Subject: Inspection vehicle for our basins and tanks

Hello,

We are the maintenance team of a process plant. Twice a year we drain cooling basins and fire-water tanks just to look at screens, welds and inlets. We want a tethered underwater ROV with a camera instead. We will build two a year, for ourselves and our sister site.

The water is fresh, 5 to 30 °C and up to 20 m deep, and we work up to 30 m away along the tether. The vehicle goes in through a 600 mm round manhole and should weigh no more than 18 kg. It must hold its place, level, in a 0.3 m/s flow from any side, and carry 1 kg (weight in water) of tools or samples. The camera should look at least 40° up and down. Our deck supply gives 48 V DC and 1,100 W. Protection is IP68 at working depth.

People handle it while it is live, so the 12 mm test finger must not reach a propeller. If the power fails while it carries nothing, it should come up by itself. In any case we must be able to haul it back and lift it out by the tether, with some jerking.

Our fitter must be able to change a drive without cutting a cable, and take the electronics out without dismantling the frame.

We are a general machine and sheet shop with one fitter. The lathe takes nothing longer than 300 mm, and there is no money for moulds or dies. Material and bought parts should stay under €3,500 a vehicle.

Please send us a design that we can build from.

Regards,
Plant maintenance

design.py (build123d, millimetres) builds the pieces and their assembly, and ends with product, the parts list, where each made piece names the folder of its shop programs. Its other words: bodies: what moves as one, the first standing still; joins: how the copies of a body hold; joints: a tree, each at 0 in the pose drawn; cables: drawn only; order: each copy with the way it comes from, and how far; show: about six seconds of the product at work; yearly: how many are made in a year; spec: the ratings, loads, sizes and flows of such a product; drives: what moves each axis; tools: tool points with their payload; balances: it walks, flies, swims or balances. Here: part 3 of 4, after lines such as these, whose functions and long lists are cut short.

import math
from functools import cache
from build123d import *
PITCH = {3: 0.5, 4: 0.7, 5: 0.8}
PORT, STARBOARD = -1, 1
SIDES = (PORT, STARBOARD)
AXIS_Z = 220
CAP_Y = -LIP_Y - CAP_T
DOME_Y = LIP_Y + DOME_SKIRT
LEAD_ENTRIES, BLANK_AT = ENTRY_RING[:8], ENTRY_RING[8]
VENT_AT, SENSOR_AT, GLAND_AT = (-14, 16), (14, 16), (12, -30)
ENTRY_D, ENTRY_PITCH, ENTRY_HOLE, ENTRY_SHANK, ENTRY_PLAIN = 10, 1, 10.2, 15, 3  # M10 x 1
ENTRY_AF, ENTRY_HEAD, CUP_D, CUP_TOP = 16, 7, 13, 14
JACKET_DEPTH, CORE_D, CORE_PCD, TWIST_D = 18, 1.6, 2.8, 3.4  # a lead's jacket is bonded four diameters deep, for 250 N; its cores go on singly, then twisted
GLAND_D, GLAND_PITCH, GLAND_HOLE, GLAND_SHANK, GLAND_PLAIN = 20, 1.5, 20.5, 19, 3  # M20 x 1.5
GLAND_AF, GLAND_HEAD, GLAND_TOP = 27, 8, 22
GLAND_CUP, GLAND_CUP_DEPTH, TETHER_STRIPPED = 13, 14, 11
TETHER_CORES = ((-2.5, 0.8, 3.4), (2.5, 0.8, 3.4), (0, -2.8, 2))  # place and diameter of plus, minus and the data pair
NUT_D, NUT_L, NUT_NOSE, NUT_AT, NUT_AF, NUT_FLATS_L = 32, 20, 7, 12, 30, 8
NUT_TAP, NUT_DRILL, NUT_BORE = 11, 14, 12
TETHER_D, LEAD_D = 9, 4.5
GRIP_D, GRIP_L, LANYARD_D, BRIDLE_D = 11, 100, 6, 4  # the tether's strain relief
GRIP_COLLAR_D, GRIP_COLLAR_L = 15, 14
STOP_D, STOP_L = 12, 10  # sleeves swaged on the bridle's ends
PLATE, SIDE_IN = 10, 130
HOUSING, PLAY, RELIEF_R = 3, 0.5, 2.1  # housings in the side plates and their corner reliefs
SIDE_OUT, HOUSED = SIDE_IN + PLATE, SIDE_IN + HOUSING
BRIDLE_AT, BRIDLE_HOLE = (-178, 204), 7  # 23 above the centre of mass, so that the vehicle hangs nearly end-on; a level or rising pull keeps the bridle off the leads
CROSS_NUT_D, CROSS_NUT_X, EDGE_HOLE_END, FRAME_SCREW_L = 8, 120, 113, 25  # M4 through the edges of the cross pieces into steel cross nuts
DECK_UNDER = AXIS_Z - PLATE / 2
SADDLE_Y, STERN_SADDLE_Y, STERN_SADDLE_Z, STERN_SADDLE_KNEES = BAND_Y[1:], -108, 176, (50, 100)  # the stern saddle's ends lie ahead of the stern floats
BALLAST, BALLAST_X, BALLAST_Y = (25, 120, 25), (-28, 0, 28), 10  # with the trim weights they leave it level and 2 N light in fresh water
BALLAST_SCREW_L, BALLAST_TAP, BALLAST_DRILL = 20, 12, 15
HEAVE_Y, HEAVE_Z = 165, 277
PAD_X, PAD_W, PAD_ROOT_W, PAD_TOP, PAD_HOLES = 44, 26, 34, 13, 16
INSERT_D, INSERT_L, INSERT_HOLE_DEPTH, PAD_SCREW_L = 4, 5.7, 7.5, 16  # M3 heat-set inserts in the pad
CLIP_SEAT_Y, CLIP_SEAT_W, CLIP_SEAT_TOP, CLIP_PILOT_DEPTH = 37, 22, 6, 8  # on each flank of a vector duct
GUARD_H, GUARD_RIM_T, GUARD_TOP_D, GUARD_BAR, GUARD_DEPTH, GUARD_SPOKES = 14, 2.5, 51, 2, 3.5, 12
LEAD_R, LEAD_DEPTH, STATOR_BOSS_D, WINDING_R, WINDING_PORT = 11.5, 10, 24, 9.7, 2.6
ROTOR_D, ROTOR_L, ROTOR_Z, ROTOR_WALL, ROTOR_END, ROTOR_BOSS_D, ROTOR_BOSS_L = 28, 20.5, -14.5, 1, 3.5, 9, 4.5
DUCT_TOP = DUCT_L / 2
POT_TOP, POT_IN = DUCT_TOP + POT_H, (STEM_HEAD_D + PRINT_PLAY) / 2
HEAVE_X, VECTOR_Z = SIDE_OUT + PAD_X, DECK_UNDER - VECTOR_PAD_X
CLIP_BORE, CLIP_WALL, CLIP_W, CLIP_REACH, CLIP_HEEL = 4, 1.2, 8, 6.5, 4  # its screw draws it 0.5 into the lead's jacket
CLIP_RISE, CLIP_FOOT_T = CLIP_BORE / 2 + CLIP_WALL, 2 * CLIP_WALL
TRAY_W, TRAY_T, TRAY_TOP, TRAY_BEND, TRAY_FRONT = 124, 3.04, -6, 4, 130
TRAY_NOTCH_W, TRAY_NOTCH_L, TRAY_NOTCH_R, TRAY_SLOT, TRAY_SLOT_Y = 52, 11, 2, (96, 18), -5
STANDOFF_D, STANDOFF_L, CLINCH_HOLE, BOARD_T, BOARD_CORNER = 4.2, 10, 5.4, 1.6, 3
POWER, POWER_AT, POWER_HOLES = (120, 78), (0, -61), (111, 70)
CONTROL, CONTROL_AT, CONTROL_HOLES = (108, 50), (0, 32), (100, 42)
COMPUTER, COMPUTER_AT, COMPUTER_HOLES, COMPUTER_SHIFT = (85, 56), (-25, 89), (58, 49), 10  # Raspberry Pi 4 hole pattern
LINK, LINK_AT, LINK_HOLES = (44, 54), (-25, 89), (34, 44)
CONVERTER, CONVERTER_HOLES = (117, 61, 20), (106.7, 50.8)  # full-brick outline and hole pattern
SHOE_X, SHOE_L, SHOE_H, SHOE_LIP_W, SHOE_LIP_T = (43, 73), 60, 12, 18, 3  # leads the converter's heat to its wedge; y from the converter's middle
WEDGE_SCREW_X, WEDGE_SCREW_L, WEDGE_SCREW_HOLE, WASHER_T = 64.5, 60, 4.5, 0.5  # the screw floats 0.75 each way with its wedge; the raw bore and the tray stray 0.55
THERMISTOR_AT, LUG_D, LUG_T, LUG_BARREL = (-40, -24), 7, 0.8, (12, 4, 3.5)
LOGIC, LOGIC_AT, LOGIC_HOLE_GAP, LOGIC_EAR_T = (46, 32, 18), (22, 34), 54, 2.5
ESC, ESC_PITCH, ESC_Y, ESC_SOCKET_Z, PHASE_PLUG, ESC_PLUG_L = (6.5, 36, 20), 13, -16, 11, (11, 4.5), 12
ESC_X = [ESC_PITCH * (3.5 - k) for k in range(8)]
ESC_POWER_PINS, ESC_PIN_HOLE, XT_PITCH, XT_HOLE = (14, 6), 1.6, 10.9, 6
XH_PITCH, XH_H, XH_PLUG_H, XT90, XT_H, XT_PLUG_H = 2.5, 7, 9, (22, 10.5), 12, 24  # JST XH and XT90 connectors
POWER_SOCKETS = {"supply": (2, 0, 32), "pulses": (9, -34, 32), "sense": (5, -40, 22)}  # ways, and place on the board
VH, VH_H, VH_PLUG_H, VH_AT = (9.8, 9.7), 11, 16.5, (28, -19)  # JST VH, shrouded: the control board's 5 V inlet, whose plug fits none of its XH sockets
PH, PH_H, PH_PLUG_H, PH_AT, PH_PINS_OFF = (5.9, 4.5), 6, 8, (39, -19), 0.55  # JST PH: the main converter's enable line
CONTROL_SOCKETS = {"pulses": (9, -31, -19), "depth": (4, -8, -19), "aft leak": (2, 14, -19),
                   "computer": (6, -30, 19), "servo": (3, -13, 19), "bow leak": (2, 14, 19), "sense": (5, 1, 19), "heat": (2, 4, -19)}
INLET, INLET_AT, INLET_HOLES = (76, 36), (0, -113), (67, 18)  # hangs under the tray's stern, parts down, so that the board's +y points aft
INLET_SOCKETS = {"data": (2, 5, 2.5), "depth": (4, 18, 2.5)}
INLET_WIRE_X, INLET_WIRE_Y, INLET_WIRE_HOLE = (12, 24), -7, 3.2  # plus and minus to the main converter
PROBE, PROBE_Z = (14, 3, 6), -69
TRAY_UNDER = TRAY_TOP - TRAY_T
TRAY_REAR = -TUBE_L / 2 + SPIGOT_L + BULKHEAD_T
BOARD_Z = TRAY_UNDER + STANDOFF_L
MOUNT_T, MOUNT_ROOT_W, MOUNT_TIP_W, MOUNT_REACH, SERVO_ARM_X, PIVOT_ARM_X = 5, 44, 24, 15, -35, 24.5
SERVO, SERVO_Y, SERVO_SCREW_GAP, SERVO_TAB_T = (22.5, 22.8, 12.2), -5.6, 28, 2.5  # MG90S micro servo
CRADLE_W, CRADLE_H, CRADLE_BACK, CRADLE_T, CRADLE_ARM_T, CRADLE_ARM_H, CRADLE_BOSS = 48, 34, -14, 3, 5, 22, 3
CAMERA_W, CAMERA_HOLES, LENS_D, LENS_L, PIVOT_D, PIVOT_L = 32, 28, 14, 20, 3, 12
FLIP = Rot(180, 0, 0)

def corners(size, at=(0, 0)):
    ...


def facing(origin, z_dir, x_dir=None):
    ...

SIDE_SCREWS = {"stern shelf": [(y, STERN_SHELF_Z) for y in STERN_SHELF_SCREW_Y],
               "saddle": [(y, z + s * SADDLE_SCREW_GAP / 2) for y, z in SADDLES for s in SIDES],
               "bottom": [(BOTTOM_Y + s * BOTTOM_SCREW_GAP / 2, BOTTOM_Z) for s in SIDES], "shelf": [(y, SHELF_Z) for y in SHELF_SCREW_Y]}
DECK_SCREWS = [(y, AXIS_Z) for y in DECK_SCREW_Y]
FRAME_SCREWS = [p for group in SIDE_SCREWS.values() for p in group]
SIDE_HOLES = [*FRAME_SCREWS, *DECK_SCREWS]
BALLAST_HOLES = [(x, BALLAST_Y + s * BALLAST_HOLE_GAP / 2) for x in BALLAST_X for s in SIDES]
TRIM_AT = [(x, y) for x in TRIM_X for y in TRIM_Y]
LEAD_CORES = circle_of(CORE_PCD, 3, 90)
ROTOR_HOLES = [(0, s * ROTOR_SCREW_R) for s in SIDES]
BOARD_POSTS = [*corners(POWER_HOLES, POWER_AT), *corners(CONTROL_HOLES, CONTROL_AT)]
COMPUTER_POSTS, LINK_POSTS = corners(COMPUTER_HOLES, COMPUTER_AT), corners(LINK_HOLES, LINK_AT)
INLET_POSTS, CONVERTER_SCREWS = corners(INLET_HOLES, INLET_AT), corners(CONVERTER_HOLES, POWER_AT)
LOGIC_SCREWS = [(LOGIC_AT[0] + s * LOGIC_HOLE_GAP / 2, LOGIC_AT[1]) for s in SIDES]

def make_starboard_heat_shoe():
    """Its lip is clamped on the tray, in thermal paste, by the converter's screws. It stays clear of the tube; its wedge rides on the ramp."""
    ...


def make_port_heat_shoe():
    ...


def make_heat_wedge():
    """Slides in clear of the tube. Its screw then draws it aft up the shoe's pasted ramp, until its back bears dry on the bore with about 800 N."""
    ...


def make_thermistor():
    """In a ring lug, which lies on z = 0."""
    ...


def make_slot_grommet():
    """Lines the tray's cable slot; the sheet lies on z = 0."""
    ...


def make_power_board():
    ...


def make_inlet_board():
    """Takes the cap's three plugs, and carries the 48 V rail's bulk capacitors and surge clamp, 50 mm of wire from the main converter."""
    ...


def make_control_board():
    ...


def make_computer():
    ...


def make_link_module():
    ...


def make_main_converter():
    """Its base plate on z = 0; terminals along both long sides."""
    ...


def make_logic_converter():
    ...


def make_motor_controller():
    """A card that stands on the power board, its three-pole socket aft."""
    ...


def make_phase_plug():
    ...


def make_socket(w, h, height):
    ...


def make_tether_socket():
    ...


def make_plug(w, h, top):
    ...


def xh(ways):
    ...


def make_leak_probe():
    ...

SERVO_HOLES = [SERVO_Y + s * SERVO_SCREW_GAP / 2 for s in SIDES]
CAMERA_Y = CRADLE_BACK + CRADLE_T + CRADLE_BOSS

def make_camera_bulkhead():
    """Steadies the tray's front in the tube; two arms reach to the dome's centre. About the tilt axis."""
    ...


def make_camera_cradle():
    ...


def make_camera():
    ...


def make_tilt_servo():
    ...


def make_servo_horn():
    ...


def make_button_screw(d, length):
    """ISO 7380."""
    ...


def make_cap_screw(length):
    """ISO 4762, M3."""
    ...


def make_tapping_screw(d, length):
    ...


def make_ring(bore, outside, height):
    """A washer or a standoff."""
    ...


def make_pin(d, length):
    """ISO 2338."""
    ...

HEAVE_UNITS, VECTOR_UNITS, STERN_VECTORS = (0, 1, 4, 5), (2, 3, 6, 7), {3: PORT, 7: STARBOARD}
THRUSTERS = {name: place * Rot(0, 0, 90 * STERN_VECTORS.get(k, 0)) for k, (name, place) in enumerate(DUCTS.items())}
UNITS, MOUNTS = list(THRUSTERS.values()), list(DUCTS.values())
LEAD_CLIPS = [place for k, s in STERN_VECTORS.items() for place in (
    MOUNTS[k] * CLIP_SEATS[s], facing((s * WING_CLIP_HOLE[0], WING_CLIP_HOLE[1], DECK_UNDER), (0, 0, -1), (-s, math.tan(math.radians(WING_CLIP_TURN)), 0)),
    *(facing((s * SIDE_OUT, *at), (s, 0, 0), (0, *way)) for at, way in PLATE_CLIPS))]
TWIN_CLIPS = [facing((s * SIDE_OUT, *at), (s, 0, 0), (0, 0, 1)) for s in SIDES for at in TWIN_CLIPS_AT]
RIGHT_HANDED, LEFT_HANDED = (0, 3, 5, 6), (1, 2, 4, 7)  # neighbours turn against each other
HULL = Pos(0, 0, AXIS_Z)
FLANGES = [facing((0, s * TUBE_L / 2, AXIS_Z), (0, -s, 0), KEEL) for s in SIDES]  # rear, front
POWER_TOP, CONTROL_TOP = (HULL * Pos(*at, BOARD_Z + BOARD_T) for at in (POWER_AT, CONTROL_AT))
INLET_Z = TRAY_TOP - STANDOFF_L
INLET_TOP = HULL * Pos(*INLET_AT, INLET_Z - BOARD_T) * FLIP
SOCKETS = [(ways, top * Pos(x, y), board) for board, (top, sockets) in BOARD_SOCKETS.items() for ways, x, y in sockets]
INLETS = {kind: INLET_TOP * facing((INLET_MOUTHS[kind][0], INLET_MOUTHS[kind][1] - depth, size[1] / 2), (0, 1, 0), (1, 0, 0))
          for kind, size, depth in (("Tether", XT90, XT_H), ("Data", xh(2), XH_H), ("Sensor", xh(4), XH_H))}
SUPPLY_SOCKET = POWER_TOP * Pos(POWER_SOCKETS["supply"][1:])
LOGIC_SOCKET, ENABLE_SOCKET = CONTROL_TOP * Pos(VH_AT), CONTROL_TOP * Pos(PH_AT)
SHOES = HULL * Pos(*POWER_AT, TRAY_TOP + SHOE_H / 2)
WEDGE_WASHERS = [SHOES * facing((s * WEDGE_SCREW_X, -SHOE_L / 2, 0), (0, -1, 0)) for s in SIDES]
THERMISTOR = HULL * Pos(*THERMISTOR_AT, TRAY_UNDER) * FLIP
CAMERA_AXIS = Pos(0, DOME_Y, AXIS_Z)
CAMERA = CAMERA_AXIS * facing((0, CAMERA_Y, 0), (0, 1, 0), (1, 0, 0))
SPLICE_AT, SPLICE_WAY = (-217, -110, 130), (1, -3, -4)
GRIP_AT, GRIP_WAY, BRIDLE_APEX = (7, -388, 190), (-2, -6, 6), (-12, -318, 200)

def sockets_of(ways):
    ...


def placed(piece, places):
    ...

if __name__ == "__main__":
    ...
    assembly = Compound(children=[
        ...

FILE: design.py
        *placed(make_button_screw(3, 6), [HULL * Pos(*p, BOARD_Z + BOARD_T) for p in BOARD_POSTS] + [HULL * Pos(*p, TRAY_UNDER - LOGIC_EAR_T) * FLIP for p in LOGIC_SCREWS]
                + [INLET_TOP * Pos(p) for p in corners(INLET_HOLES)] + [THERMISTOR * Pos(0, 0, LUG_T)]),  # Board screw
        *placed(make_button_screw(2.5, 6), [HULL * Pos(*p, BOARD_Z + BOARD_T) for p in COMPUTER_POSTS] + [HULL * Pos(*p, TRAY_TOP - STANDOFF_L - BOARD_T) * FLIP for p in LINK_POSTS]),  # Module screw
        HULL * Pos(0, TRAY_SLOT_Y, TRAY_UNDER) * make_slot_grommet(),  # Slot grommet-1
        SHOES * make_port_heat_shoe(),  # Port heat shoe-1
        SHOES * make_starboard_heat_shoe(),  # Starboard heat shoe-1
        *placed(make_heat_wedge(), [SHOES * Rot(0, 90 - 90 * s, 0) for s in SIDES]),  # Heat wedge
        *placed(make_ring(3.2, 7, WASHER_T), WEDGE_WASHERS),  # Wedge washer
        *placed(make_cap_screw(WEDGE_SCREW_L), [washer * Pos(0, 0, WASHER_T) for washer in WEDGE_WASHERS]),  # Wedge screw
        THERMISTOR * make_thermistor(),  # Thermistor-1
        *placed(make_button_screw(3, 12), [HULL * Pos(*p, TRAY_TOP + SHOE_LIP_T) for p in CONVERTER_SCREWS]),  # Converter screw
        HULL * Pos(*POWER_AT, TRAY_UNDER) * make_main_converter(),  # Main converter-1
        HULL * Pos(*LOGIC_AT, TRAY_UNDER) * make_logic_converter(),  # Logic converter-1
        HULL * Pos(*POWER_AT, BOARD_Z) * make_power_board(),  # Power board-1
        INLET_TOP * Pos(0, 0, -BOARD_T) * make_inlet_board(),  # Inlet board-1
        HULL * Pos(*CONTROL_AT, BOARD_Z) * make_control_board(),  # Control board-1
        HULL * Pos(*COMPUTER_AT, BOARD_Z) * make_computer(),  # Computer-1
        HULL * Pos(*LINK_AT, TRAY_TOP - STANDOFF_L) * FLIP * make_link_module(),  # Link module-1
        *placed(make_motor_controller(), [POWER_TOP * Pos(x, ESC_Y) for x in ESC_X]),  # Motor controller
        *placed(make_phase_plug(), [POWER_TOP * Pos(x, ESC_Y - ESC[1] / 2 - 1, ESC_SOCKET_Z) for x in ESC_X]),  # Phase plug
        SUPPLY_SOCKET * make_socket(*XT90, XT_H),  # Supply socket-1
        SUPPLY_SOCKET * make_plug(*XT90, XT_PLUG_H),  # Supply plug-1
        LOGIC_SOCKET * make_socket(*VH, VH_H),  # Logic socket-1
        LOGIC_SOCKET * make_plug(*VH, VH_PLUG_H),  # Logic plug-1
        ENABLE_SOCKET * make_socket(*PH, PH_H),  # Enable socket-1
        ENABLE_SOCKET * make_plug(*PH, PH_PLUG_H),  # Enable plug-1
        INLETS["Tether"] * make_tether_socket(),  # Tether socket-1
        INLETS["Tether"] * make_plug(*XT90, XT_PLUG_H),  # Tether plug-1
        INLETS["Data"] * make_socket(*xh(2), XH_H),  # Data socket-1
        INLETS["Data"] * make_plug(*xh(2), XH_PLUG_H),  # Data plug-1
        INLETS["Sensor"] * make_socket(*xh(4), XH_H),  # Sensor socket-1
        INLETS["Sensor"] * make_plug(*xh(4), XH_PLUG_H),  # Sensor plug-1
        *placed(make_socket(*xh(2), XH_H), sockets_of(2)),  # Two-way socket
        *placed(make_plug(*xh(2), XH_PLUG_H), sockets_of(2)),  # Two-way plug
        *placed(make_socket(*xh(3), XH_H), sockets_of(3)),  # Three-way socket
        *placed(make_plug(*xh(3), XH_PLUG_H), sockets_of(3)),  # Three-way plug
        *placed(make_socket(*xh(4), XH_H), sockets_of(4)),  # Four-way socket
        *placed(make_plug(*xh(4), XH_PLUG_H), sockets_of(4)),  # Four-way plug
        *placed(make_socket(*xh(5), XH_H), sockets_of(5)),  # Five-way socket
        *placed(make_plug(*xh(5), XH_PLUG_H), sockets_of(5)),  # Five-way plug
        *placed(make_socket(*xh(6), XH_H), sockets_of(6)),  # Six-way socket
        *placed(make_plug(*xh(6), XH_PLUG_H), sockets_of(6)),  # Six-way plug
        *placed(make_socket(*xh(9), XH_H), sockets_of(9)),  # Nine-way socket
        *placed(make_plug(*xh(9), XH_PLUG_H), sockets_of(9)),  # Nine-way plug
        *placed(make_leak_probe(), [HULL * Pos(0, y, PROBE_Z) for y in (TRAY_REAR + PROBE[1] / 2, TRAY_FRONT - PROBE[1] / 2)]),  # Leak probe

        CAMERA_AXIS * make_camera_bulkhead(),  # Camera bulkhead-1
        CAMERA_AXIS * make_tilt_servo(),  # Tilt servo-1
        CAMERA_AXIS * make_servo_horn(),  # Servo horn-1
        CAMERA_AXIS * make_camera_cradle(),  # Camera cradle-1
        CAMERA_AXIS * facing((CRADLE_W / 2 - CRADLE_ARM_T, 0, 0), (1, 0, 0)) * make_pin(PIVOT_D, PIVOT_L),  # Pivot pin-1
        CAMERA * make_camera(),  # Camera-1
        *placed(make_tapping_screw(2.2, 6.5), [CAMERA * Pos(*p, BOARD_T) for p in corners((CAMERA_HOLES, CAMERA_HOLES))]),  # Camera screw
        *placed(make_tapping_screw(2.2, 9.5), [CAMERA_AXIS * facing((SERVO_ARM_X - SERVO_TAB_T, y, 0), (-1, 0, 0)) for y in SERVO_HOLES]),  # Servo screw
    ])


# ======== The product
def copies(piece, first, last=None):
    return [f"{piece}-{n}" for n in range(first, (last or first) + 1)]


def share(piece, k, each):
    """The copies that belong to the k-th of several like groups."""
    return copies(piece, k * each + 1, (k + 1) * each)


def put(names, way, travel):
    return {"put": [names] if isinstance(names, str) else names, "from": [round(v, 6) for v in way], "travel": travel}


def group(name, *steps):
    return {"group": name, "steps": list(steps)}


def first(name):
    return {"put": [name]}


def world(place, *point):
    return (place * Pos(*point)).position


def direction(place, *vector):
    return world(place, *vector) - place.position


def propeller_of(k):
    return f"Right propeller-{RIGHT_HANDED.index(k) + 1}" if k in RIGHT_HANDED else f"Left propeller-{LEFT_HANDED.index(k) + 1}"


def duct_of(k):
    return f"Vector duct-{VECTOR_UNITS.index(k) + 1}" if k in VECTOR_UNITS else f"Duct-{HEAVE_UNITS.index(k) + 1}"


ABOVE, BELOW, AHEAD, ASTERN, TO_PORT, TO_STARBOARD = (0, 0, 1), (0, 0, -1), (0, 1, 0), (0, -1, 0), (-1, 0, 0), (1, 0, 0)
WAYS = {2: "Two-way", 3: "Three-way", 4: "Four-way", 5: "Five-way", 6: "Six-way", 9: "Nine-way"}
CONNECTORS = [(WAYS[ways], sum(n == ways for n, *_ in SOCKETS[:k + 1])) for k, (ways, *_) in enumerate(SOCKETS)]
SOCKET_COPIES, PLUG_COPIES = ([f"{kind} {half}-{n}" for kind, n in CONNECTORS] for half in ("socket", "plug"))
INLET_SOCKET_COPIES, INLET_PLUG_COPIES = ([f"{kind} {half}-1" for kind in INLETS] for half in ("socket", "plug"))


def on_board(board, names):
    return [name for name, (*_, carrier) in zip(names, SOCKETS) if carrier == f"{board} board-1"]


def cross_nuts(k, holes):
    return [f"Cross nut-{k * len(SIDE_HOLES) + SIDE_HOLES.index(p) + 1}" for p in holes]


def frame_screws(k, holding):
    return [f"Frame screw-{k * len(FRAME_SCREWS) + FRAME_SCREWS.index(p) + 1}" for p in SIDE_SCREWS[holding]]


def thruster_steps(k):
    n, nose = k + 1, direction(UNITS[k], 0, 0, 1)
    return group(f"thruster {n}", first(f"Motor base-{n}"), put(f"Stem-{n}", nose, 30),
                 put(f"Sleeve-{2 * n - 1}", nose, 10), put(f"Stator-{n}", -nose, 24), put(f"Sleeve-{2 * n}", -nose, 10), {"put": [f"Lead bond-{n}"], "in_place": "poured"},
                 group(f"rotor {n}", first(f"Rotor-{n}"), put(f"Shaft-{n}", -nose, 45)), put(f"@rotor {n}", -nose, 45),
                 put(f"Collar-{n}", nose, 10), put(f"Set screw-{n}", direction(UNITS[k], -1, 0, 0), 6),
                 put(f"Nose cone-{n}", nose, 12), put(share("Nose screw", k, 2), nose, 20),
                 put(propeller_of(k), -nose, 30), put(f"Tail cone-{n}", -nose, 6), put(share("Propeller screw", k, 2), -nose, 22),
                 group(f"duct {n}", first(duct_of(k)), put(share("Pad insert", k, 4), direction(MOUNTS[k], 1, 0, 0), 8)),
                 put(f"@duct {n}", -nose, 50), put(f"Guard-{2 * n - 1}", nose, 15), put(share("Arm screw", k, 4), nose, 26),
                 put(f"Guard-{2 * n}", -nose, 15), put(share("Guard screw", k, 4), -nose, 24))


def mounting_steps(units):
    return [step for u in units for step in (thruster_steps(u), put(f"@thruster {u + 1}", (SIDES[u // 4], 0, 0), 100), put(share("Pad screw", u, 4), direction(MOUNTS[u], 1, 0, 0), 22))]


def clip_steps():
    clips = zip([*copies("Lead clip", 1, len(LEAD_CLIPS)), *copies("Twin clip", 1, len(TWIN_CLIPS))], LEAD_CLIPS + TWIN_CLIPS)
    return [put(name, direction(place, 0, 0, 1), 12) for n, (clip, place) in enumerate(clips, 1) for name in (clip, f"Clip screw-{n}")]

def side_steps(k):
    n, s = k + 1, SIDES[k]
    out, inward = (s, 0, 0), (-s, 0, 0)
    studs = [step for p in range(3 * k, 3 * k + 3) for step in (
        group(f"studs {p + 1}", first(f"Stud plate-{p + 1}"), put(share("Band stud", p, 2), BELOW, 40)), put(f"@studs {p + 1}", BELOW, 40))]
    return group(f"side {n}", first(("Port side plate-1", "Starboard side plate-1")[k]),
                 group(f"deck {n}", first(f"Deck-{n}"), *studs, put(share("Stud plate screw", k, 3), BELOW, 12), put(cross_nuts(k, DECK_SCREWS), ABOVE, 12)),
                 put(f"@deck {n}", inward, 75), put(share("Deck screw", k, 3), out, 30),
                 group(f"stern rack {n}", first(f"Stern shelf-{n}"), put(f"Stern float-{n}", ABOVE, 10), put(share("Float screw", 5 + k, 2), BELOW, 30),
                       put(cross_nuts(k, SIDE_SCREWS["stern shelf"]), BELOW, 12)),
                 put(f"@stern rack {n}", inward, 10), put(frame_screws(k, "stern shelf"), out, 30), *mounting_steps(range(4 * k, 4 * k + 4)))


def rack_steps(k):
    n, s = k + 1, SIDES[k]
    return [group(f"float rack {n}", first(f"Float shelf-{n}"), *(put(f"{kind} float-{n}", ABOVE, 60) for kind in ("Long", "Middle", "Front")),
                  put(share("Float screw", k, 5), BELOW, 30), put(cross_nuts(k, SIDE_SCREWS["shelf"]), BELOW, 12), {"put": [f"Cable tie-{n}"], "in_place": "tied"}),
            {"put": [f"@float rack {n}"], "path": [[-s * (HOUSING + 0.3), 0, 0], [0, 0, 70]]}, put(frame_screws(k, "shelf"), (s, 0, 0), 30)]


def flange_steps(k):
    inward = direction(FLANGES[k], 0, 0, 1)
    return [first(f"Flange-{k + 1}"), put(f"Key pin-{k + 1}", -inward, 14), put(share("Radial seal", k, 2), inward, 25), put(f"Face seal-{k + 1}", -inward, 6)]


CAP_STEPS = group(
    "cap", first("Rear cap-1"), put([*copies("Entry seal", 1, 11), "Gland seal-1"], ASTERN, 5), put(["Blank plug-1", "Vent-1", "Depth sensor-1", "Tether gland-1"], ASTERN, 25),
    put("Gland back nut-1", AHEAD, 16), put("Gland bush-1", ASTERN, 16), put("Gland follower-1", ASTERN, 8), put("Gland nut-1", ASTERN, 18), {"put": ["Tether potting-1"], "in_place": "poured"},
    *(step for n in range(1, 9) for step in (group(f"entry {n}", first(f"Penetrator-{n}"), {"put": [f"Lead potting-{n}"], "in_place": "poured"}), put(f"@entry {n}", ASTERN, 25))),
    put(copies("Entry nut", 1, 11), AHEAD, 14))
TRAY_STEPS = group(
    "tray", first("Tray-1"), put(copies("Clinch nut", 1, 2), AHEAD, 5), put(copies("Clinch nut", 3, 4), ASTERN, 5),
    put(copies("Board standoff", 1, 8) + copies("Module standoff", 1, 4), BELOW, 12), put(copies("Board standoff", 9, 12) + copies("Module standoff", 5, 8), ABOVE, 12),
    put("Slot grommet-1", ABOVE, 8), put("Main converter-1", BELOW, 30), put(["Port heat shoe-1", "Starboard heat shoe-1"], ABOVE, 15), put(copies("Converter screw", 1, 4), ABOVE, 20),
    put(copies("Heat wedge", 1, 2), AHEAD, 55), put(copies("Wedge washer", 1, 2), ASTERN, 5), put(copies("Wedge screw", 1, 2), ASTERN, 65),
    put(["Logic converter-1", "Thermistor-1"], BELOW, 30), put([*copies("Board screw", 9, 10), "Board screw-15"], BELOW, 25),
    group("inlet board", first("Inlet board-1"), put(INLET_SOCKET_COPIES + on_board("Inlet", SOCKET_COPIES), BELOW, 12)),
    put("@inlet board", BELOW, 30), put(copies("Board screw", 11, 14), BELOW, 20), put(on_board("Inlet", PLUG_COPIES), BELOW, 10),
    put("Link module-1", BELOW, 20), put(copies("Module screw", 5, 8), BELOW, 20), put("Computer-1", ABOVE, 10), put(copies("Module screw", 1, 4), ABOVE, 22),
    group("power board", first("Power board-1"), put([*copies("Motor controller", 1, 8), "Supply socket-1", *on_board("Power", SOCKET_COPIES)], ABOVE, 10)),
    group("control board", first("Control board-1"), put(["Logic socket-1", "Enable socket-1", *on_board("Control", SOCKET_COPIES)], ABOVE, 10)),
    put("@power board", ABOVE, 20), put("@control board", ABOVE, 20), put(copies("Board screw", 1, 8), ABOVE, 28),
    put([*on_board("Control", PLUG_COPIES), *on_board("Power", PLUG_COPIES), "Supply plug-1", "Logic plug-1", "Enable plug-1"], ABOVE, 25))
CAMERA_STEPS = group(
    "camera head", first("Camera bulkhead-1"), put("Leak probe-2", ASTERN, 6),
    group("cradle", first("Camera cradle-1"), put("Camera-1", AHEAD, 22), put(copies("Camera screw", 1, 4), AHEAD, 26)), put("@cradle", AHEAD, 32),
    put("Pivot pin-1", TO_STARBOARD, 14), put(["Tilt servo-1", "Servo horn-1"], TO_PORT, 16), put(copies("Servo screw", 1, 2), TO_PORT, 24))
HULL_STEPS = group(
    "hull", first("Hull tube-1"),
    group("bow end", *flange_steps(1), put("Dome-1", AHEAD, 10), put("Dome ring-1", AHEAD, 80), put(copies("Dome screw", 1, 8), AHEAD, 20)),
    put("@bow end", AHEAD, 40), {"put": ["Locking cord-2"], "in_place": "threaded"}, {"put": copies("Liner", 1, 3), "in_place": "wound"})
STERN_STEPS = group(
    "stern end", *flange_steps(0), put("Rear bulkhead-1", AHEAD, 10), put(copies("Bulkhead screw", 1, 4), AHEAD, 15), put("Leak probe-1", AHEAD, 6),
    TRAY_STEPS, put("@tray", AHEAD, 20), put(copies("Tray screw", 1, 2), ASTERN, 50), CAMERA_STEPS, put("@camera head", AHEAD, 20), put(copies("Tray screw", 3, 4), AHEAD, 16))
SADDLE_STEPS = [step for name, y in (("Stern saddle-1", STERN_SADDLE_Y), *zip(copies("Saddle", 1, 2), SADDLE_Y)) for step in (
    group(name, first(name), put([nut for k in (0, 1) for nut in cross_nuts(k, [p for p in SIDE_SCREWS["saddle"] if p[0] == y])], AHEAD, 12)), put(f"@{name}", TO_STARBOARD, 4))]
# Each lead is potted in its thruster and its penetrator on the bench, and its contacts are crimped on. The tube is banded in the frame while its stern is still open.
# The tray slides in with its wedges slack; their screws are then tightened in turn to 0.3 N m, from astern, by a long 2.5 key through the bulkhead's notches.
# The penetrators go into the cap, the contacts click into their housings, and the plugs go straight in just before the cap is screwed on. The leads are clipped last.
# The bridle's ends are pushed out through the side plates, under the stern heave thrusters, their stops are swaged on, and they are drawn back.
# For service, open the vent, draw the cap 150 back on the leads' slack and pull its eleven plugs straight aft; back each wedge's screw off six turns and push it in;
# draw the rear cord, lever the flange out by its slots and slide the tray out aft. Tube, bands and floats stay in the frame.
# A thruster comes off by its lead's clips, its four socket screws and its penetrator's nut, once its contacts are pushed out of their housing.
# The heave thrusters' screws take the short leg of a 2.5 key, between side plate and hull.
ORDER = [
    side_steps(0), first("@side 1"),
    group("keel", first("Bottom plate-1"), put(copies("Ballast bar", 1, len(BALLAST_X)) + copies("Trim weight", 1, len(TRIM_AT)), ABOVE, 12),
          put(copies("Ballast screw", 1, len(BALLAST_HOLES + TRIM_AT)), BELOW, 25), put(cross_nuts(0, SIDE_SCREWS["bottom"]) + cross_nuts(1, SIDE_SCREWS["bottom"]), BELOW, 12)),
    put("@keel", TO_STARBOARD, 10), *SADDLE_STEPS, put(frame_screws(0, "saddle") + frame_screws(0, "bottom"), TO_PORT, 30),
    side_steps(1), put("@side 2", TO_STARBOARD, 4), put(frame_screws(1, "saddle") + frame_screws(1, "bottom"), TO_STARBOARD, 30),
    HULL_STEPS, put("@hull", ABOVE, 190), put(copies("Band", 1, 3), ABOVE, 95), put(copies("Band washer", 1, 12), ABOVE, 30), put(copies("Band nut", 1, 12), ABOVE, 30),
    *rack_steps(0), *rack_steps(1), STERN_STEPS, put("@stern end", ASTERN, 400), {"put": ["Locking cord-1"], "in_place": "threaded"},
    put(copies("Phase plug", 1, 8), ASTERN, 10), put(INLET_PLUG_COPIES, ASTERN, 15),
    CAP_STEPS, put("@cap", ASTERN, 20), put(copies("Cap screw", 1, 8), ASTERN, 16), put("Lead splice-1", Vector(SPLICE_WAY).normalized(), 20), *clip_steps(),
    *(put(f"Bridle stop-{n}", (s, 0, 0), 30) for n, s in enumerate(SIDES, 1)), put("Tether grip-1", Vector(GRIP_WAY).normalized(), 20)]


def cable(d, finish, *way, then=()):
    """A cable along straight runs between the points, each corner rounded as widely as its neighbours allow; then: its way on another body."""
    points = [Vector(p) for p in way]
    runs = [b - a for a, b in zip(points, points[1:])]
    turns = [0, *(math.tan(math.radians(a.get_angle(b)) / 2) for a, b in zip(runs, runs[1:])), 0]
    room = [run.length / max(a + b, 1e-6) for run, a, b in zip(runs, turns, turns[1:])]
    cuts = [0, *(turn * min(a, b) for turn, a, b in zip(turns[1:], room, room[1:])), 0]
    through = []
    for start, run, a, b in zip(points, runs, cuts, cuts[1:]):
        for along in (a, run.length - b):
            point = start + run.normalized() * along
            if not through or (point - Vector(through[-1][1])).length > 1:
                through.append(["frame", [round(v, 2) for v in point], [round(v, 3) for v in run.normalized()]])
    return {"d": d, "finish": finish, "through": [*through, *then]}


def inner(d, finish, *way, **ends):
    """A cable in the hull, its points taken from the hull's axis."""
    return cable(d, finish, *((x, y, z + AXIS_Z) for x, y, z in way), **ends)


def off_guard(unit, by, reach=LEAD_R):
    """A point in front of a thruster's nose guard, on its lead's side."""
    return world(THRUSTERS[unit], reach, 0, DUCT_TOP + GUARD_H + by)


def through_clip(place, way, lane=1):
    """The two ends of a lead's straight run in a clip, in the order that goes this way."""
    return sorted((world(place, lane * CLIP_REACH, s * CLIP_W / 2, CLIP_RISE) for s in SIDES), key=Vector(way).dot)


def stern_vector_run(s, *loop):
    """Through the side plate's clip, by a free loop to the duct's clip, and in a half turn to the nose."""
    unit, (duct, _, _, plate) = f"{SIDE_NAMES[s]} stern vector", CLIPS_OF[s]
    turn = (CLIP_SEAT_Y + CLIP_RISE - LEAD_R) / 2
    return unit, [*through_clip(plate, AHEAD), *loop, *through_clip(duct, AHEAD), off_guard(unit, turn, LEAD_R + 2 * turn), off_guard(unit, turn)]


def stern_heave_run(s):
    """Round the side plate's stern edge, up through its clip, and in an S to the nose."""
    unit, turn = f"{SIDE_NAMES[s]} stern heave", (PAD_X - CLIP_RISE - LEAD_R) / 2
    return unit, [(s * LEAD_X, -210, 176), (s * LEAD_X, -HEAVE_Y, 192), *through_clip(CLIPS_OF[s][2], ABOVE), off_guard(unit, turn, LEAD_R + 2 * turn), off_guard(unit, turn)]


def bow_run(s, kind):
    """Round the side plate's stern edge and forward through its three twin clips, the heave lead above the vector lead."""
    unit, lane = f"{SIDE_NAMES[s]} bow {kind}", 1 if kind == "heave" else -1
    fore, mid, aft = (through_clip(place, AHEAD, lane) for place in TWINS_OF[s])
    slant = [mid[1] + (0, 18 - 3 * lane, 0), fore[0] - (0, 18 + 3 * lane, 0)]
    if kind == "heave":
        wing = through_clip(CLIPS_OF[s][1], AHEAD)
        nose = [wing[0] + (wing[0] - wing[1]).normalized() * 18, *wing, off_guard(unit, HEAVE_Z - DUCT_TOP - GUARD_H - DECK_UNDER + CLIP_RISE)]
    else:
        nose = [(s * LEAD_X, 118, fore[1].Z), off_guard(unit, 10)]
    return unit, [aft[0] - (0, 36, 0), aft[0] - (0, 18, 0), *aft, *mid, *slant, *fore, *nose]


def thruster_lead(entry, out, *loop, run):
    """The jacket, from the potting in its penetrator by a free loop and its run on the frame to the potting in its thruster; then the bare cores; then their twist, with an S of slack, to the plug."""
    (x, z), (unit, way), card = LEAD_ENTRIES[entry], run, ESC_X[CONTROLLER_OF[entry]]
    jacket = cable(LEAD_D, "black rubber", *((x, y, AXIS_Z + z) for y in (JACKET_END, CAP_Y - CUP_TOP, CAP_Y - CUP_TOP - out)), *loop, *way,
                   off_guard(unit, 0), world(THRUSTERS[unit], LEAD_R, 0, POT_TOP - LEAD_DEPTH))
    cores = [inner(CORE_D, finish, (x + u, JACKET_END, z + v), (x + u, ENTRY_IN, z + v)) for (u, v), finish in zip(LEAD_CORES, ("blue plastic", "green plastic", "white plastic"))]
    low, mid, high = (PHASE_PLUG_Z + k * SLACK_STEP for k in range(3))
    slack = [(card, y, level) for y, level in ((-143, max(z, 30)), (-118, high), (SLACK_Y[1], high), (SLACK_Y[1], mid), (SLACK_Y[0], mid), (SLACK_Y[0], low), (PHASE_PLUG_Y, low))]
    return [jacket, *cores, inner(TWIST_D, "blue plastic", (x, ENTRY_IN, z), (x, ENTRY_IN + 10, z), *slack)]


def inlet_plug(kind, across=0):
    """Where a lead enters one of the cap's three plugs, from the hull's axis."""
    x, y, z = world(INLETS[kind], across, 0, XT_PLUG_H if kind == "Tether" else XH_PLUG_H)
    return x, y, z - AXIS_Z


def tether_core(core, finish, plug, level, reach):
    """From the jacket's end through the potting, forward under the inlet board to y = reach and back as slack, and up into its plug."""
    (x, up, d), (across, y, z) = core, plug
    x, up, back = GX + x, GZ + up, y - 12
    return inner(d, finish, (x, GLAND_IN - TETHER_STRIPPED, up), (x, GLAND_IN, up), (x, GLAND_IN + 8, up), (2 * x, -134, level), (2 * x, reach, level), (across, reach, level), (across, back, level), (across, back, z), plug)


def plug_top(board, socket):
    _, x, y = {POWER_AT: POWER_SOCKETS, CONTROL_AT: CONTROL_SOCKETS}[board][socket]
    return board[0] + x, board[1] + y, BOARD_Z + BOARD_T + XH_PLUG_H


def inlet_top(socket):
    _, x, y = INLET_SOCKETS[socket]
    return INLET_AT[0] + x, INLET_AT[1] - y, INLET_Z - BOARD_T - XH_PLUG_H


def down_to(top, height):
    return [(top[0], top[1], height), top]


GX, GZ = GLAND_AT
GLAND_IN, ENTRY_IN, JACKET_END = CAP_Y + GLAND_SHANK, CAP_Y + ENTRY_SHANK, CAP_Y - CUP_TOP + JACKET_DEPTH
CONTROLLER_OF = (1, 0, 2, 3, 4, 5, 7, 6)  # for each entry
PHASE_PLUG_Y, PHASE_PLUG_Z = POWER_AT[1] + ESC_Y - ESC[1] / 2 - 1 - ESC_PLUG_L, BOARD_Z + BOARD_T + ESC_SOCKET_Z
SLACK_Y, SLACK_STEP = (-130, -62), 21  # lets the cap come back 150
TERMINAL_Z = TRAY_UNDER - 16
INPUT_Y, OUTPUT_Y = POWER_AT[1] - CONVERTER[1] / 2 + 6, POWER_AT[1] + CONVERTER[1] / 2
LOGIC_AFT, LOGIC_FORE, LOGIC_Z = LOGIC_AT[1] - LOGIC[1] / 2, LOGIC_AT[1] + LOGIC[1] / 2, TRAY_UNDER - 12
SUPPLY_Y, SUPPLY_Z = POWER_AT[1] + POWER_SOCKETS["supply"][2], BOARD_Z + BOARD_T + XT_PLUG_H
SERVO_WAY = [(-48, DOME_Y - 17, 0), (-48, 152, 0), (-46, 151, 38), (-24, 146, 40), (-22, 110, 40)]
SERVO_PLUG = plug_top(CONTROL_AT, "servo")
LOGIC_PLUG, ENABLE_PLUG = ((CONTROL_AT[0] + x, CONTROL_AT[1] + y, BOARD_Z + BOARD_T + high) for (x, y), high in ((VH_AT, VH_PLUG_H), (PH_AT, PH_PLUG_H)))
SPLICE_RUN, GRIP_RUN = Vector(SPLICE_WAY).normalized() * 10, Vector(GRIP_WAY).normalized()
SIDE_NAMES, LEAD_X = {PORT: "port", STARBOARD: "starboard"}, SIDE_OUT + CLIP_RISE
CLIPS_OF, TWINS_OF = ({PORT: clips[:len(clips) // 2], STARBOARD: clips[len(clips) // 2:]} for clips in (LEAD_CLIPS, TWIN_CLIPS))
INLET_WIRES_Y, TERMINAL_UNDER = INLET_AT[1] - INLET_WIRE_Y, TRAY_UNDER - CONVERTER[2]
THERMISTOR_END = (THERMISTOR_AT[0] + LUG_D / 2 + 1 + LUG_BARREL[0], THERMISTOR_AT[1], TRAY_UNDER - LUG_BARREL[2] / 2)

# Supply rails
#   48 V, 30 A at most, from the surface (fuse, main switch and stop button are there): a tether of 35 m with 2 x 4 mm2, a data pair and an aramid braid, through the tether's plug (XT90)
#     to the inlet board, then by two wires of 4 mm2 to the main converter, and a two-core branch to the logic converter. Its loop is 0.31 ohm and 24 uH: the 930 W of full load arrive
#     at 41 V and 23 A, and the surface gives 1090 W. At the converter's own limit they are 40 V and 27 A; it drops out under 36 V.
#     The inlet board's 440 uF are ten times the 42 uF that keep this line steady under a constant power, and hold a dropped load to 49 V; its clamp opens at 57 V, and its bleeder empties it in 10 s.
#   24 V, 41 A from the main converter: two wires of 6 mm2 to the power board's XT90, a shunt, then a 10 A fuse for each motor controller (35 A).
#     The control board reads the shunt and the rail's volts by the sense lead, ramps every command, and scales all eight together so that the sum stays at 36 A:
#     any four thrusters at their 9 A peak, six at their rated 6 A, or all eight at 4.5 A.
#   5 V, 5 A from the logic converter, whose ground is the 48 V return: by two-core leads to the control board (which feeds the computer, the servo and the sensors) and to the link module.
# Drives and inputs
#   Each thruster motor (24 V, 6 A, 9 A peak): its own motor controller, by a three-core lead through a penetrator. No encoders or brakes: commutation is by back voltage.
#   Motor controllers: eight pulse lines from the control board, by the nine-way lead, pin to pin. Tilt servo: the control board's three-way socket.
#   Depth sensor (I2C, by the sensor's plug and the inlet board), two leak probes and the thermistor: control board. Camera: the computer's USB.
#   On the control board only like leads share a plug: 5 V inlet VH (10 A), enable PH; in XH, leak probes and thermistor two ways (3.3 V on pin 1), servo three, depth four,
#     sense five (a ground beside each signal), computer six (two contacts a pole) and pulses nine.
#   Computer: Ethernet to the link module, and on by the inlet board, the data plug and the tether's pair.
#   Heat: 45 W from the main converter at full load go through the tray, two shoes and their wedges to the tube, 0.6 K/W in all, and raise it about 27 K over the water.
#     The thermistor beside it cuts the thrust back from 70 C.
#   Stop: the surface button cuts the 48 V; on a leak, or 0.5 s without the link, the control board drops the main converter's enable line.
# The four vector thrusters push in one plane, 4 under the centre of mass and 13 under that of the drag: at their peak 64 N ahead, 36 N sideways, or 15 N m of yaw without roll.
# The vehicle is towed and lifted by the grip, the lanyard and the bridle, which pull on the side plates' stern edges; the taut legs pass aft of the cap's leads.
# The tether hangs slack between the grip and the gland: its bight is 500 long, and the grip never gets further than 350 from the gland.
# Beyond the grip, floats clipped along the tether carry its weight in water (0.6 N a metre)
CABLES = [
    cable(TETHER_D, "#e3d12f rubber", *((GX, y, AXIS_Z + GZ) for y in (GLAND_IN - TETHER_STRIPPED, CAP_Y - NUT_AT - NUT_L, -270)), (82, -200, 10), (68, -400, 10),
          *(Vector(GRIP_AT) + GRIP_RUN * along for along in (-65, -GRIP_COLLAR_L / 2, GRIP_COLLAR_L / 2, GRIP_L + 25))),
    cable(GRIP_D, "#b9c4c0 plastic", *(Vector(GRIP_AT) + GRIP_RUN * along for along in (GRIP_COLLAR_L / 2, GRIP_L))),  # the grip's stocking, over the tether
    cable(BRIDLE_D, "black plastic", *((PORT * x, *BRIDLE_AT) for x in (SIDE_OUT + STOP_L, SIDE_IN, SIDE_IN - 13)), (-114, -214, 208), (-108, -230, 270), (-76, -252, 264),
          *(Vector(BRIDLE_APEX) + (x, y, 0) for x, y in ((-32, 14), (0, -4), (26, 10))), (48, -296, 204), (80, -254, 262), (108, -230, 270), (114, -214, 208),
          *((x, *BRIDLE_AT) for x in (SIDE_IN - 13, SIDE_IN, SIDE_OUT + STOP_L))),  # coated stainless wire rope
    cable(LANYARD_D, "#6f8fa8 plastic", BRIDLE_APEX, (-10, -352, 194), Vector(GRIP_AT) + (-GRIP_COLLAR_D / 2 - 1, 2, 0)),  # polyester line, its eye on the bridle
    *thruster_lead(7, 18, (-46, -204, 156), (-42, -144, 64), (-96, -164, 60), (-112, -194, 84), (-LEAD_X, -188, 84),
                   run=stern_vector_run(PORT, (-LEAD_X, -130, 84), (-190, -130, 84), *(Vector(SPLICE_AT) + SPLICE_RUN * k for k in (2.4, 1, -1, -2)), (-230, -95, VECTOR_Z))),
    *thruster_lead(6, 28, (-44, -224, 150), (-50, -196, 100), (-96, -202, 130), run=stern_heave_run(PORT)),
    *thruster_lead(5, 22, (-26, -218, 170), (-26, -192, 100), (-66, -186, 108), (-104, -196, 124), run=bow_run(PORT, "heave")),
    *thruster_lead(4, 20, (0, -228, 236), (2, -238, 196), (-4, -212, 136), (-22, -176, 88), (-70, -178, 98), (-104, -194, 111), run=bow_run(PORT, "vector")),
    *thruster_lead(3, 18, (36, -222, 226), (42, -214, 180), (52, -176, 112), (78, -192, 72), (108, -200, 110), run=bow_run(STARBOARD, "vector")),
    *thruster_lead(2, 24, (54, -232, 226), (52, -236, 170), (48, -218, 100), (80, -206, 104), (100, -199, 124), run=bow_run(STARBOARD, "heave")),
    *thruster_lead(1, 26, (76, -222, 190), (96, -228, 140), (102, -262, 128), (130, -250, 140), (118, -216, 170), run=stern_heave_run(STARBOARD)),
    *thruster_lead(0, 18, (70, -208, 164), (96, -208, 144), (122, -236, 84), (150, -246, 84), (196, -196, 92), (178, -166, 104), (LEAD_X, -190, 84),
                   run=stern_vector_run(STARBOARD, (LEAD_X, -130, 84), (204, -126, 110), (232, -100, VECTOR_Z))),
    tether_core(TETHER_CORES[0], "red plastic", inlet_plug("Tether", XT_PITCH / 2), -50, -92),
    tether_core(TETHER_CORES[1], "black plastic", inlet_plug("Tether", -XT_PITCH / 2), -50, -84),
    tether_core(TETHER_CORES[2], "white plastic", inlet_plug("Data"), -56, -84),
    *(inner(3.4, finish, (x, INLET_WIRES_Y, INLET_Z - BOARD_T), (x, INLET_WIRES_Y, -40), (x, INPUT_Y, -40), (x, INPUT_Y, TERMINAL_UNDER)) for x, finish in zip(INLET_WIRE_X, ("red plastic", "black plastic"))),
    inner(2, "white plastic", *down_to(inlet_top("data"), -35)[::-1], (4, -70, -35), (-20, -40, -38), (-20, 20, -42), (-20, 45, -23), (-20, 62, -23)),
    inner(3, "grey plastic", (36, INPUT_Y, TERMINAL_UNDER), (36, INPUT_Y, -42), (36, -20, -42), (36, 4, LOGIC_Z), (36, LOGIC_AFT, LOGIC_Z)),
    *(inner(4.5, finish, (x, OUTPUT_Y, TERMINAL_Z), (x, 0, TERMINAL_Z), (x, 0, SUPPLY_Z + 16), *down_to((x, SUPPLY_Y, SUPPLY_Z), SUPPLY_Z + 16)) for x, finish in ((XT_PITCH / 2, "red plastic"), (-XT_PITCH / 2, "black plastic"))),
    inner(3, "grey plastic", (26, LOGIC_AFT, LOGIC_Z), (26, -8, LOGIC_Z), (28, -8, 32), *down_to(LOGIC_PLUG, 32)),
    inner(2, "grey plastic", (10, LOGIC_FORE, LOGIC_Z), (10, LOGIC_FORE + 8, LOGIC_Z), (10, LOGIC_FORE + 8, -36), (-10, 48, -36), (-30, 48, -36), (-30, 48, -23), (-30, 62, -23)),
    inner(2, "white plastic", (41, OUTPUT_Y, TERMINAL_Z), (41, -5, TERMINAL_Z), (39, -5, 22), *down_to(ENABLE_PLUG, 22)),
    inner(4, "grey plastic", *down_to(plug_top(POWER_AT, "pulses"), 30)[::-1], *down_to(plug_top(CONTROL_AT, "pulses"), 30)),
    inner(2.5, "grey plastic", *down_to(plug_top(POWER_AT, "sense"), 40)[::-1], *down_to(plug_top(CONTROL_AT, "sense"), 40)),
    inner(3, "grey plastic", (-45, 64.5, BOARD_Z + BOARD_T + 8.5), (-45, 64.5, 24), *down_to(plug_top(CONTROL_AT, "computer"), 24)),
    inner(4, "blue plastic", (-2.5, 89, -24), (30, 89, -24), (68, 98, -24), (68, 107, 9), (29.5, 107, 9)),
    inner(3, "black plastic", (29.5, 88, 12), (48, 88, 12), (50, 70, 42), (0, 72, 42), (0, TRAY_FRONT + MOUNT_T + 2, 42),  # a bow of slack, which the tilt draws on
          then=[["camera", [0, DOME_Y + y, AXIS_Z], list(AHEAD)] for y in (CRADLE_BACK, CAMERA_Y)]),
    *(inner(1.2, finish, *((x + shift, y, z - shift) for x, y, z in SERVO_WAY), *down_to((SERVO_PLUG[0] + shift, *SERVO_PLUG[1:]), 34))
      for shift, finish in ((-1.4, "brown plastic"), (0, "red plastic"), (1.4, "orange plastic"))),
    inner(2.5, "green plastic", *((SENSOR_AT[0], y, SENSOR_AT[1]) for y in (ENTRY_IN, -140)), *((13, y, z) for y, z in ((-126, 46), (-82, 46), (-82, 29), (-114, 29), (-126, 2))),
          *((inlet_plug("Sensor")[0], -150, z) for z in (2, inlet_plug("Sensor")[2])), inlet_plug("Sensor")),
    inner(2.5, "green plastic", *down_to(inlet_top("depth"), -35)[::-1], (18, -60, -35), (-14, -28, -34), (-14, -5, -34), (-14, -5, 24), *down_to(plug_top(CONTROL_AT, "depth"), 24)),
    inner(1.6, "white plastic", THERMISTOR_END, (-17, THERMISTOR_AT[1], -12), (-19, -14, -19), (-20, -5, -19), (-20, -5, 32), *down_to(plug_top(CONTROL_AT, "heat"), 32)),
    inner(1.6, "white plastic", (0, TRAY_REAR + PROBE[1], PROBE_Z), (0, -110, PROBE_Z), (14, -5, -55), (14, -5, 20), *down_to(plug_top(CONTROL_AT, "aft leak"), 20)),
    inner(1.6, "white plastic", (0, TRAY_FRONT - PROBE[1], PROBE_Z), (0, 105, PROBE_Z), (48, 66, -48), (68, 60, -18), (66, 58, 20), *down_to(plug_top(CONTROL_AT, "bow leak"), 22)),
]


def made(name, material, finish, **more):
    return name, {"folder": name.lower().replace(" ", "_"), "material": material, "finish": finish, **more}


def bought(name, what, **more):
    return name, {"bought": what, **more}


def thread(male, d, pitch, start, end):
    return {"male": male, "d": d, "pitch": pitch, "from": start, "to": end}


BLACK, ANODISED, BLUE, TAN, STEEL = "#17191d plastic", "black anodised", "blue anodised", "#dcb884 plastic", "stainless steel"
ALLOY, MOTOR = "aluminium 6061-T6", "frameless flooded brushless outrunner motor 2838, 24 V 150 W"
ENTRY_THREAD = [thread(True, ENTRY_D, ENTRY_PITCH, [0, 0, -ENTRY_PLAIN], [0, 0, -ENTRY_SHANK])]
PIECES = dict([
    *(made(name, "HDPE", BLACK) for name in ("Port side plate", "Starboard side plate", "Deck", "Saddle", "Stern saddle", "Bottom plate", "Float shelf", "Stern shelf")),
    *(made(f"{kind} float", "foam", TAN) for kind in ("Long", "Middle", "Front", "Stern")),  # rigid closed-cell polyurethane of 200 kg/m3
    *(made(name, "stainless steel 316", STEEL) for name in ("Ballast bar", "Trim weight", "Band")), made("Liner", "rubber EPDM", "black rubber"),
    made("Stud plate", "aluminium 5052-H32", ANODISED), made("Gland follower", "acetal (POM)", BLACK),
    *(made(name, ALLOY, ANODISED) for name in ("Hull tube", "Flange", "Dome ring", "Penetrator", "Blank plug")), made("Rear cap", ALLOY, "aluminium"),
    made("Tether gland", ALLOY, BLUE, threads=[thread(True, GLAND_D, GLAND_PITCH, [0, 0, z0], [0, 0, z1]) for z0, z1 in ((-GLAND_PLAIN, -GLAND_SHANK), (GLAND_HEAD + GLAND_PLAIN, GLAND_TOP))]),
    made("Gland nut", ALLOY, BLUE, threads=[thread(False, GLAND_D, GLAND_PITCH, [0, 0, 0], [0, 0, NUT_TAP])]),
    *(made(name, "PETG", BLACK) for name in ("Duct", "Vector duct", "Guard", "Nose cone", "Tail cone", "Camera bulkhead")),
    *(made(name, "resin", BLACK) for name in ("Motor base", "Right propeller", "Left propeller", "Camera cradle")),
    *(made(name, "stainless steel 316", STEEL) for name in ("Stem", "Shaft", "Collar")),
    made("Rear bulkhead", "aluminium 5052-H32", "aluminium"), made("Tray", "aluminium 5052-H32", "aluminium"),
    *(made(f"{side} heat shoe", ALLOY, "aluminium") for side in ("Port", "Starboard")), made("Heat wedge", ALLOY, ANODISED),
    *(made(f"{kind} board", "FR4", "green plastic") for kind in ("Inlet", "Power", "Control")),
    *(bought(name, size, finish="blackened steel", material="stainless steel 316") for name, size in (
        ("Arm screw", "TAPPING 2.2x13"), ("Guard screw", "TAPPING 2.2x9.5"), ("Clip screw", "TAPPING 2.9x9.5"))),
    *(bought(name, size, finish=STEEL, material="stainless steel 316") for name, size in (
        ("Float screw", "TAPPING 4.2x25"), ("Band stud", "STUD M5x35"), ("Band washer", "ISO7089 M5"), ("Band nut", "ISO7040 M5"),
        ("Key pin", "ISO2338 3x10"), ("Dome screw", "ISO4762 M3x14"), ("Cap screw", "ISO4762 M3x12"), ("Entry nut", "ISO4035 M10x1"), ("Gland back nut", "ISO4035 M20x1.5"),
        ("Pad screw", f"ISO4762 M3x{PAD_SCREW_L}"), ("Pad insert", f"INSERT M3x{INSERT_L}"), ("Set screw", "ISO4026 M3x3"), ("Nose screw", "TAPPING 2.2x9.5"), ("Propeller screw", "ISO7380 M3x8"),
        ("Bulkhead screw", "ISO4762 M3x10"), ("Clinch nut", "CLINCH M4"), ("Tray screw", "ISO7380 M4x12"), ("Board standoff", "STANDOFF M3x10"),
        ("Module standoff", "STANDOFF M2.5x10"), ("Board screw", "ISO7380 M3x6"), ("Module screw", "ISO7380 M2.5x6"), ("Converter screw", "ISO7380 M3x12"),
        ("Pivot pin", "ISO2338 3x12"), ("Camera screw", "TAPPING 2.2x6.5"), ("Servo screw", "TAPPING 2.2x9.5"),
        ("Stud plate screw", "TAPPING 2.9x9.5"), ("Wedge screw", f"ISO4762 M3x{WEDGE_SCREW_L}"), ("Wedge washer", "ISO7089 M3"))),
    *(bought(name, f"flanged button screw ISO 7380-2, M4 x {length}, with a locking patch", finish=finish, material="stainless steel 316", grams=grams, threads=[thread(True, 4, PITCH[4], [0, 0, 0], [0, 0, -length])])
      for name, length, finish, grams in (("Frame screw", FRAME_SCREW_L, "blackened steel", 3), ("Deck screw", FRAME_SCREW_L, "blackened steel", 3), ("Ballast screw", BALLAST_SCREW_L, STEEL, 2.6))),
    bought("Cross nut", "cross dowel nut M4, 8 x 10", finish="blackened steel", material="stainless steel 316", grams=3.2, threads=[thread(False, 4, PITCH[4], [-CROSS_NUT_D / 2, 0, 0], [CROSS_NUT_D / 2, 0, 0])]),
    bought("Sleeve", "flanged polymer plain bush 4 x 5.5 x 6, for use under water and dry", material="PEEK", finish=BLACK, grams=0.16),
    *(bought(name, size, material="rubber NBR") for name, size in (
        ("Radial seal", "ORING 150x3.5"), ("Face seal", "ORING 146x2.6"), ("Entry seal", "ORING 11x1.5"), ("Gland seal", "ORING 21x2"))),
    bought("Cable tie", "cable tie 4.8 x 250", material="PA6", finish=BLACK, grams=1.5, flexible=True),
    bought("Lead clip", "P-clip for 4.5 mm cable, closing to 4", material="PA6", finish=BLACK, grams=0.4),
    bought("Twin clip", "double clip for two 4.5 mm cables, closing to 4", material="PA6", finish=BLACK, grams=0.6),
    bought("Locking cord", "nylon cord 2.6", material="PA6", finish="white plastic", grams=3),
    bought("Dome", "acrylic dome port R70 with flange 168", material="acrylic", finish="clear", grams=215),
    bought("Lead potting", "marine epoxy potting for a 4.5 lead", material="epoxy", finish=BLACK, grams=1),
    bought("Tether potting", "marine epoxy potting for the tether", material="epoxy", finish=BLACK, grams=1.7),
    bought("Lead bond", "marine epoxy potting over a lead's end and its splices", material="epoxy", finish=BLACK, grams=1.8),
    bought("Thermistor", "NTC thermistor 10k in an M3 ring lug", material="brass", finish=STEEL, grams=1.5),
    bought("Slot grommet", "edge grommet for 3 mm sheet", material="rubber EPDM", finish="black rubber", grams=2),
    bought("Lead splice", "epoxy splice kit for a 4.5 lead", material="epoxy", finish=BLACK, grams=4),
    bought("Gland bush", "gland sealing insert D14 for 9 mm cable", material="rubber NBR", finish="black rubber", grams=1.3),
    bought("Tether grip", "braided cable support grip for 8 to 10 mm cable, 2 kN", material="PA6", finish="#b9c4c0 plastic", grams=6),
    bought("Bridle stop", "swaged stop sleeve for 4 mm coated wire rope", material="stainless steel 316", finish="blackened steel", grams=8),
    bought("Vent", "enclosure vent with plug M10", material="aluminium", finish=BLUE, grams=11, threads=ENTRY_THREAD),
    bought("Depth sensor", "pressure sensor 30 bar I2C 3.3 V, M10", material="aluminium", finish=ANODISED, grams=10, threads=ENTRY_THREAD),
    bought("Stator", MOTOR, material="epoxy", finish="#9a5b2c plastic", grams=34),  # iron and copper, potted
    bought("Rotor", MOTOR, material="stainless steel 430", finish=STEEL, grams=32,
           threads=[thread(False, 3, PITCH[3], [x, y, ROTOR_Z], [x, y, ROTOR_Z + ROTOR_END]) for x, y in ROTOR_HOLES]),
    bought("Main converter", "DC-DC converter 48 V (36 to 75) to 24 V 1000 W, full brick with terminals and enable", material="aluminium", finish="dark grey paint", grams=290,
           threads=[thread(False, 3, PITCH[3], [x, y, 0], [x, y, -8]) for x, y in corners(CONVERTER_HOLES)]),
    bought("Logic converter", "DC-DC converter 48 V to 5 V 5 A, fused", material="aluminium", finish="dark grey paint", grams=50),
    bought("Computer", "Raspberry Pi 4 single-board computer 5 V 6 W", material="FR4", finish="green plastic", grams=50),
    bought("Link module", "power-line Ethernet module 5 V 2 W", material="FR4", finish="blue plastic", grams=25),
    bought("Motor controller", "sensorless brushless motor controller 24 V 35 A, reversible", material="FR4", finish="blue plastic", grams=11),
    bought("Phase plug", "Micro-Fit+ keyed three-pole housing with crimp contacts, 13 A", material="PA6", finish=BLACK, grams=1.5),
    bought("Supply socket", "XT90 board socket, 45 A", material="PA6", finish="yellow plastic", grams=7),
    bought("Supply plug", "XT90 plug, 45 A", material="PA6", finish="yellow plastic", grams=7),
    *(bought(f"Logic {half}", f"JST VH {what}, 2 ways, 10 A", material="PA6", finish="white plastic", grams=0.8) for half, what in (("socket", "shrouded socket"), ("plug", "plug"))),
    *(bought(f"Enable {half}", f"JST PH {half}, 2 ways", material="PA6", finish="white plastic", grams=0.1) for half in ("socket", "plug")),
    bought("Tether socket", "XT90PW side-entry board socket, 30 A", material="PA6", finish="yellow plastic", grams=9),
    bought("Tether plug", "XT90 plug, 45 A", material="PA6", finish="yellow plastic", grams=7),
    *(bought(f"{kind} {half}", f"JST XH {what}, {ways} ways", material="PA6", finish="white plastic", grams=0.1 * ways)
      for kind, ways in (("Data", 2), ("Sensor", 4)) for half, what in (("socket", "side-entry socket"), ("plug", "plug"))),
    *(bought(f"{kind} {half}", f"JST XH {half}, {ways} ways", material="PA6", finish="white plastic", grams=0.1 * ways) for ways, kind in WAYS.items() for half in ("socket", "plug")),
    bought("Leak probe", "leak sensor probe 3.3 V", material="FR4", finish="white plastic", grams=0.5),
    bought("Tilt servo", "MG90S micro servo 5 V", material="ABS", finish=BLACK, grams=12.5),
    bought("Servo horn", "MG90S micro servo 5 V", material="PA6", finish="white plastic", grams=1),
    bought("Camera", "USB camera module 1080p 5 V 1 W", material="FR4", finish=BLACK, grams=12),
])

JOINS = [
    *(join for n in range(1, 9) for join in (
        [f"Stem-{n}", f"Motor base-{n}", "glue"], [f"Stator-{n}", f"Stem-{n}", "glue"], [f"Sleeve-{2 * n - 1}", f"Stem-{n}", "press"], [f"Sleeve-{2 * n}", f"Stem-{n}", "press"],
        [f"Shaft-{n}", f"Rotor-{n}", "press"], [f"Lead potting-{n}", f"Penetrator-{n}", "glue"],
        [f"Lead bond-{n}", f"Motor base-{n}", "glue"], [f"Motor controller-{n}", "Power board-1", "solder"])),
    # The screws that spin have a medium thread locker, which a key undoes
    *(join for n in range(1, 9) for join in ([f"Set screw-{n}", f"Collar-{n}", "glue"], *([name, f"Rotor-{n}", "glue"] for name in share("Propeller screw", n - 1, 2)))),
    # Self-clinching: a knurled head and an undercut lock each in the sheet
    *([name, "Tray-1", "press"] for name in (*copies("Clinch nut", 1, 4), *copies("Board standoff", 1, 12), *copies("Module standoff", 1, 8))),
    *([name, f"Stud plate-{p + 1}", "press"] for p in range(6) for name in share("Band stud", p, 2)),
    *([name, duct_of(k), "press"] for k in range(8) for name in share("Pad insert", k, 4)),  # knurled, and pressed in hot
    *([name, "Hull tube-1", "glue"] for name in copies("Liner", 1, 3)),  # self-adhesive strip
    *([name, f"Flange-{k + 1}", "press"] for k in (0, 1) for name in share("Radial seal", k, 2)),  # stretched into their grooves
    *(join for n in (1, 2) for join in ([f"Key pin-{n}", f"Flange-{n}", "press"], [f"Cable tie-{n}", f"Front float-{n}", "tie"])),
    *([name, board, "solder"] for name, (*_, board) in zip(SOCKET_COPIES, SOCKETS)), ["Supply socket-1", "Power board-1", "solder"],
    *([name, "Inlet board-1", "solder"] for name in INLET_SOCKET_COPIES), *([f"{kind} socket-1", "Control board-1", "solder"] for kind in ("Logic", "Enable")),
    # Plugs hold by their spring contacts and friction locks, and pull out by hand
    *([plug, socket, "press"] for plug, socket in zip(PLUG_COPIES, SOCKET_COPIES)), *([f"{kind} plug-1", f"{kind} socket-1", "press"] for kind in ("Supply", "Logic", "Enable", *INLETS)),
    *([f"Phase plug-{n}", f"Motor controller-{n}", "press"] for n in range(1, 9)),
    ["Tether potting-1", "Tether gland-1", "glue"], ["Leak probe-1", "Rear bulkhead-1", "glue"], ["Leak probe-2", "Camera bulkhead-1", "glue"],
    ["Servo horn-1", "Camera cradle-1", "glue"], ["Pivot pin-1", "Camera cradle-1", "glue"],
]


def run(turns, *kinds):
    """All thrusters of these kinds push the same way, each hand turning to suit."""
    return {name: 360 * turns * (1 if k in RIGHT_HANDED else -1) for k, name in enumerate(THRUSTERS) if name.split()[-1] in kinds}
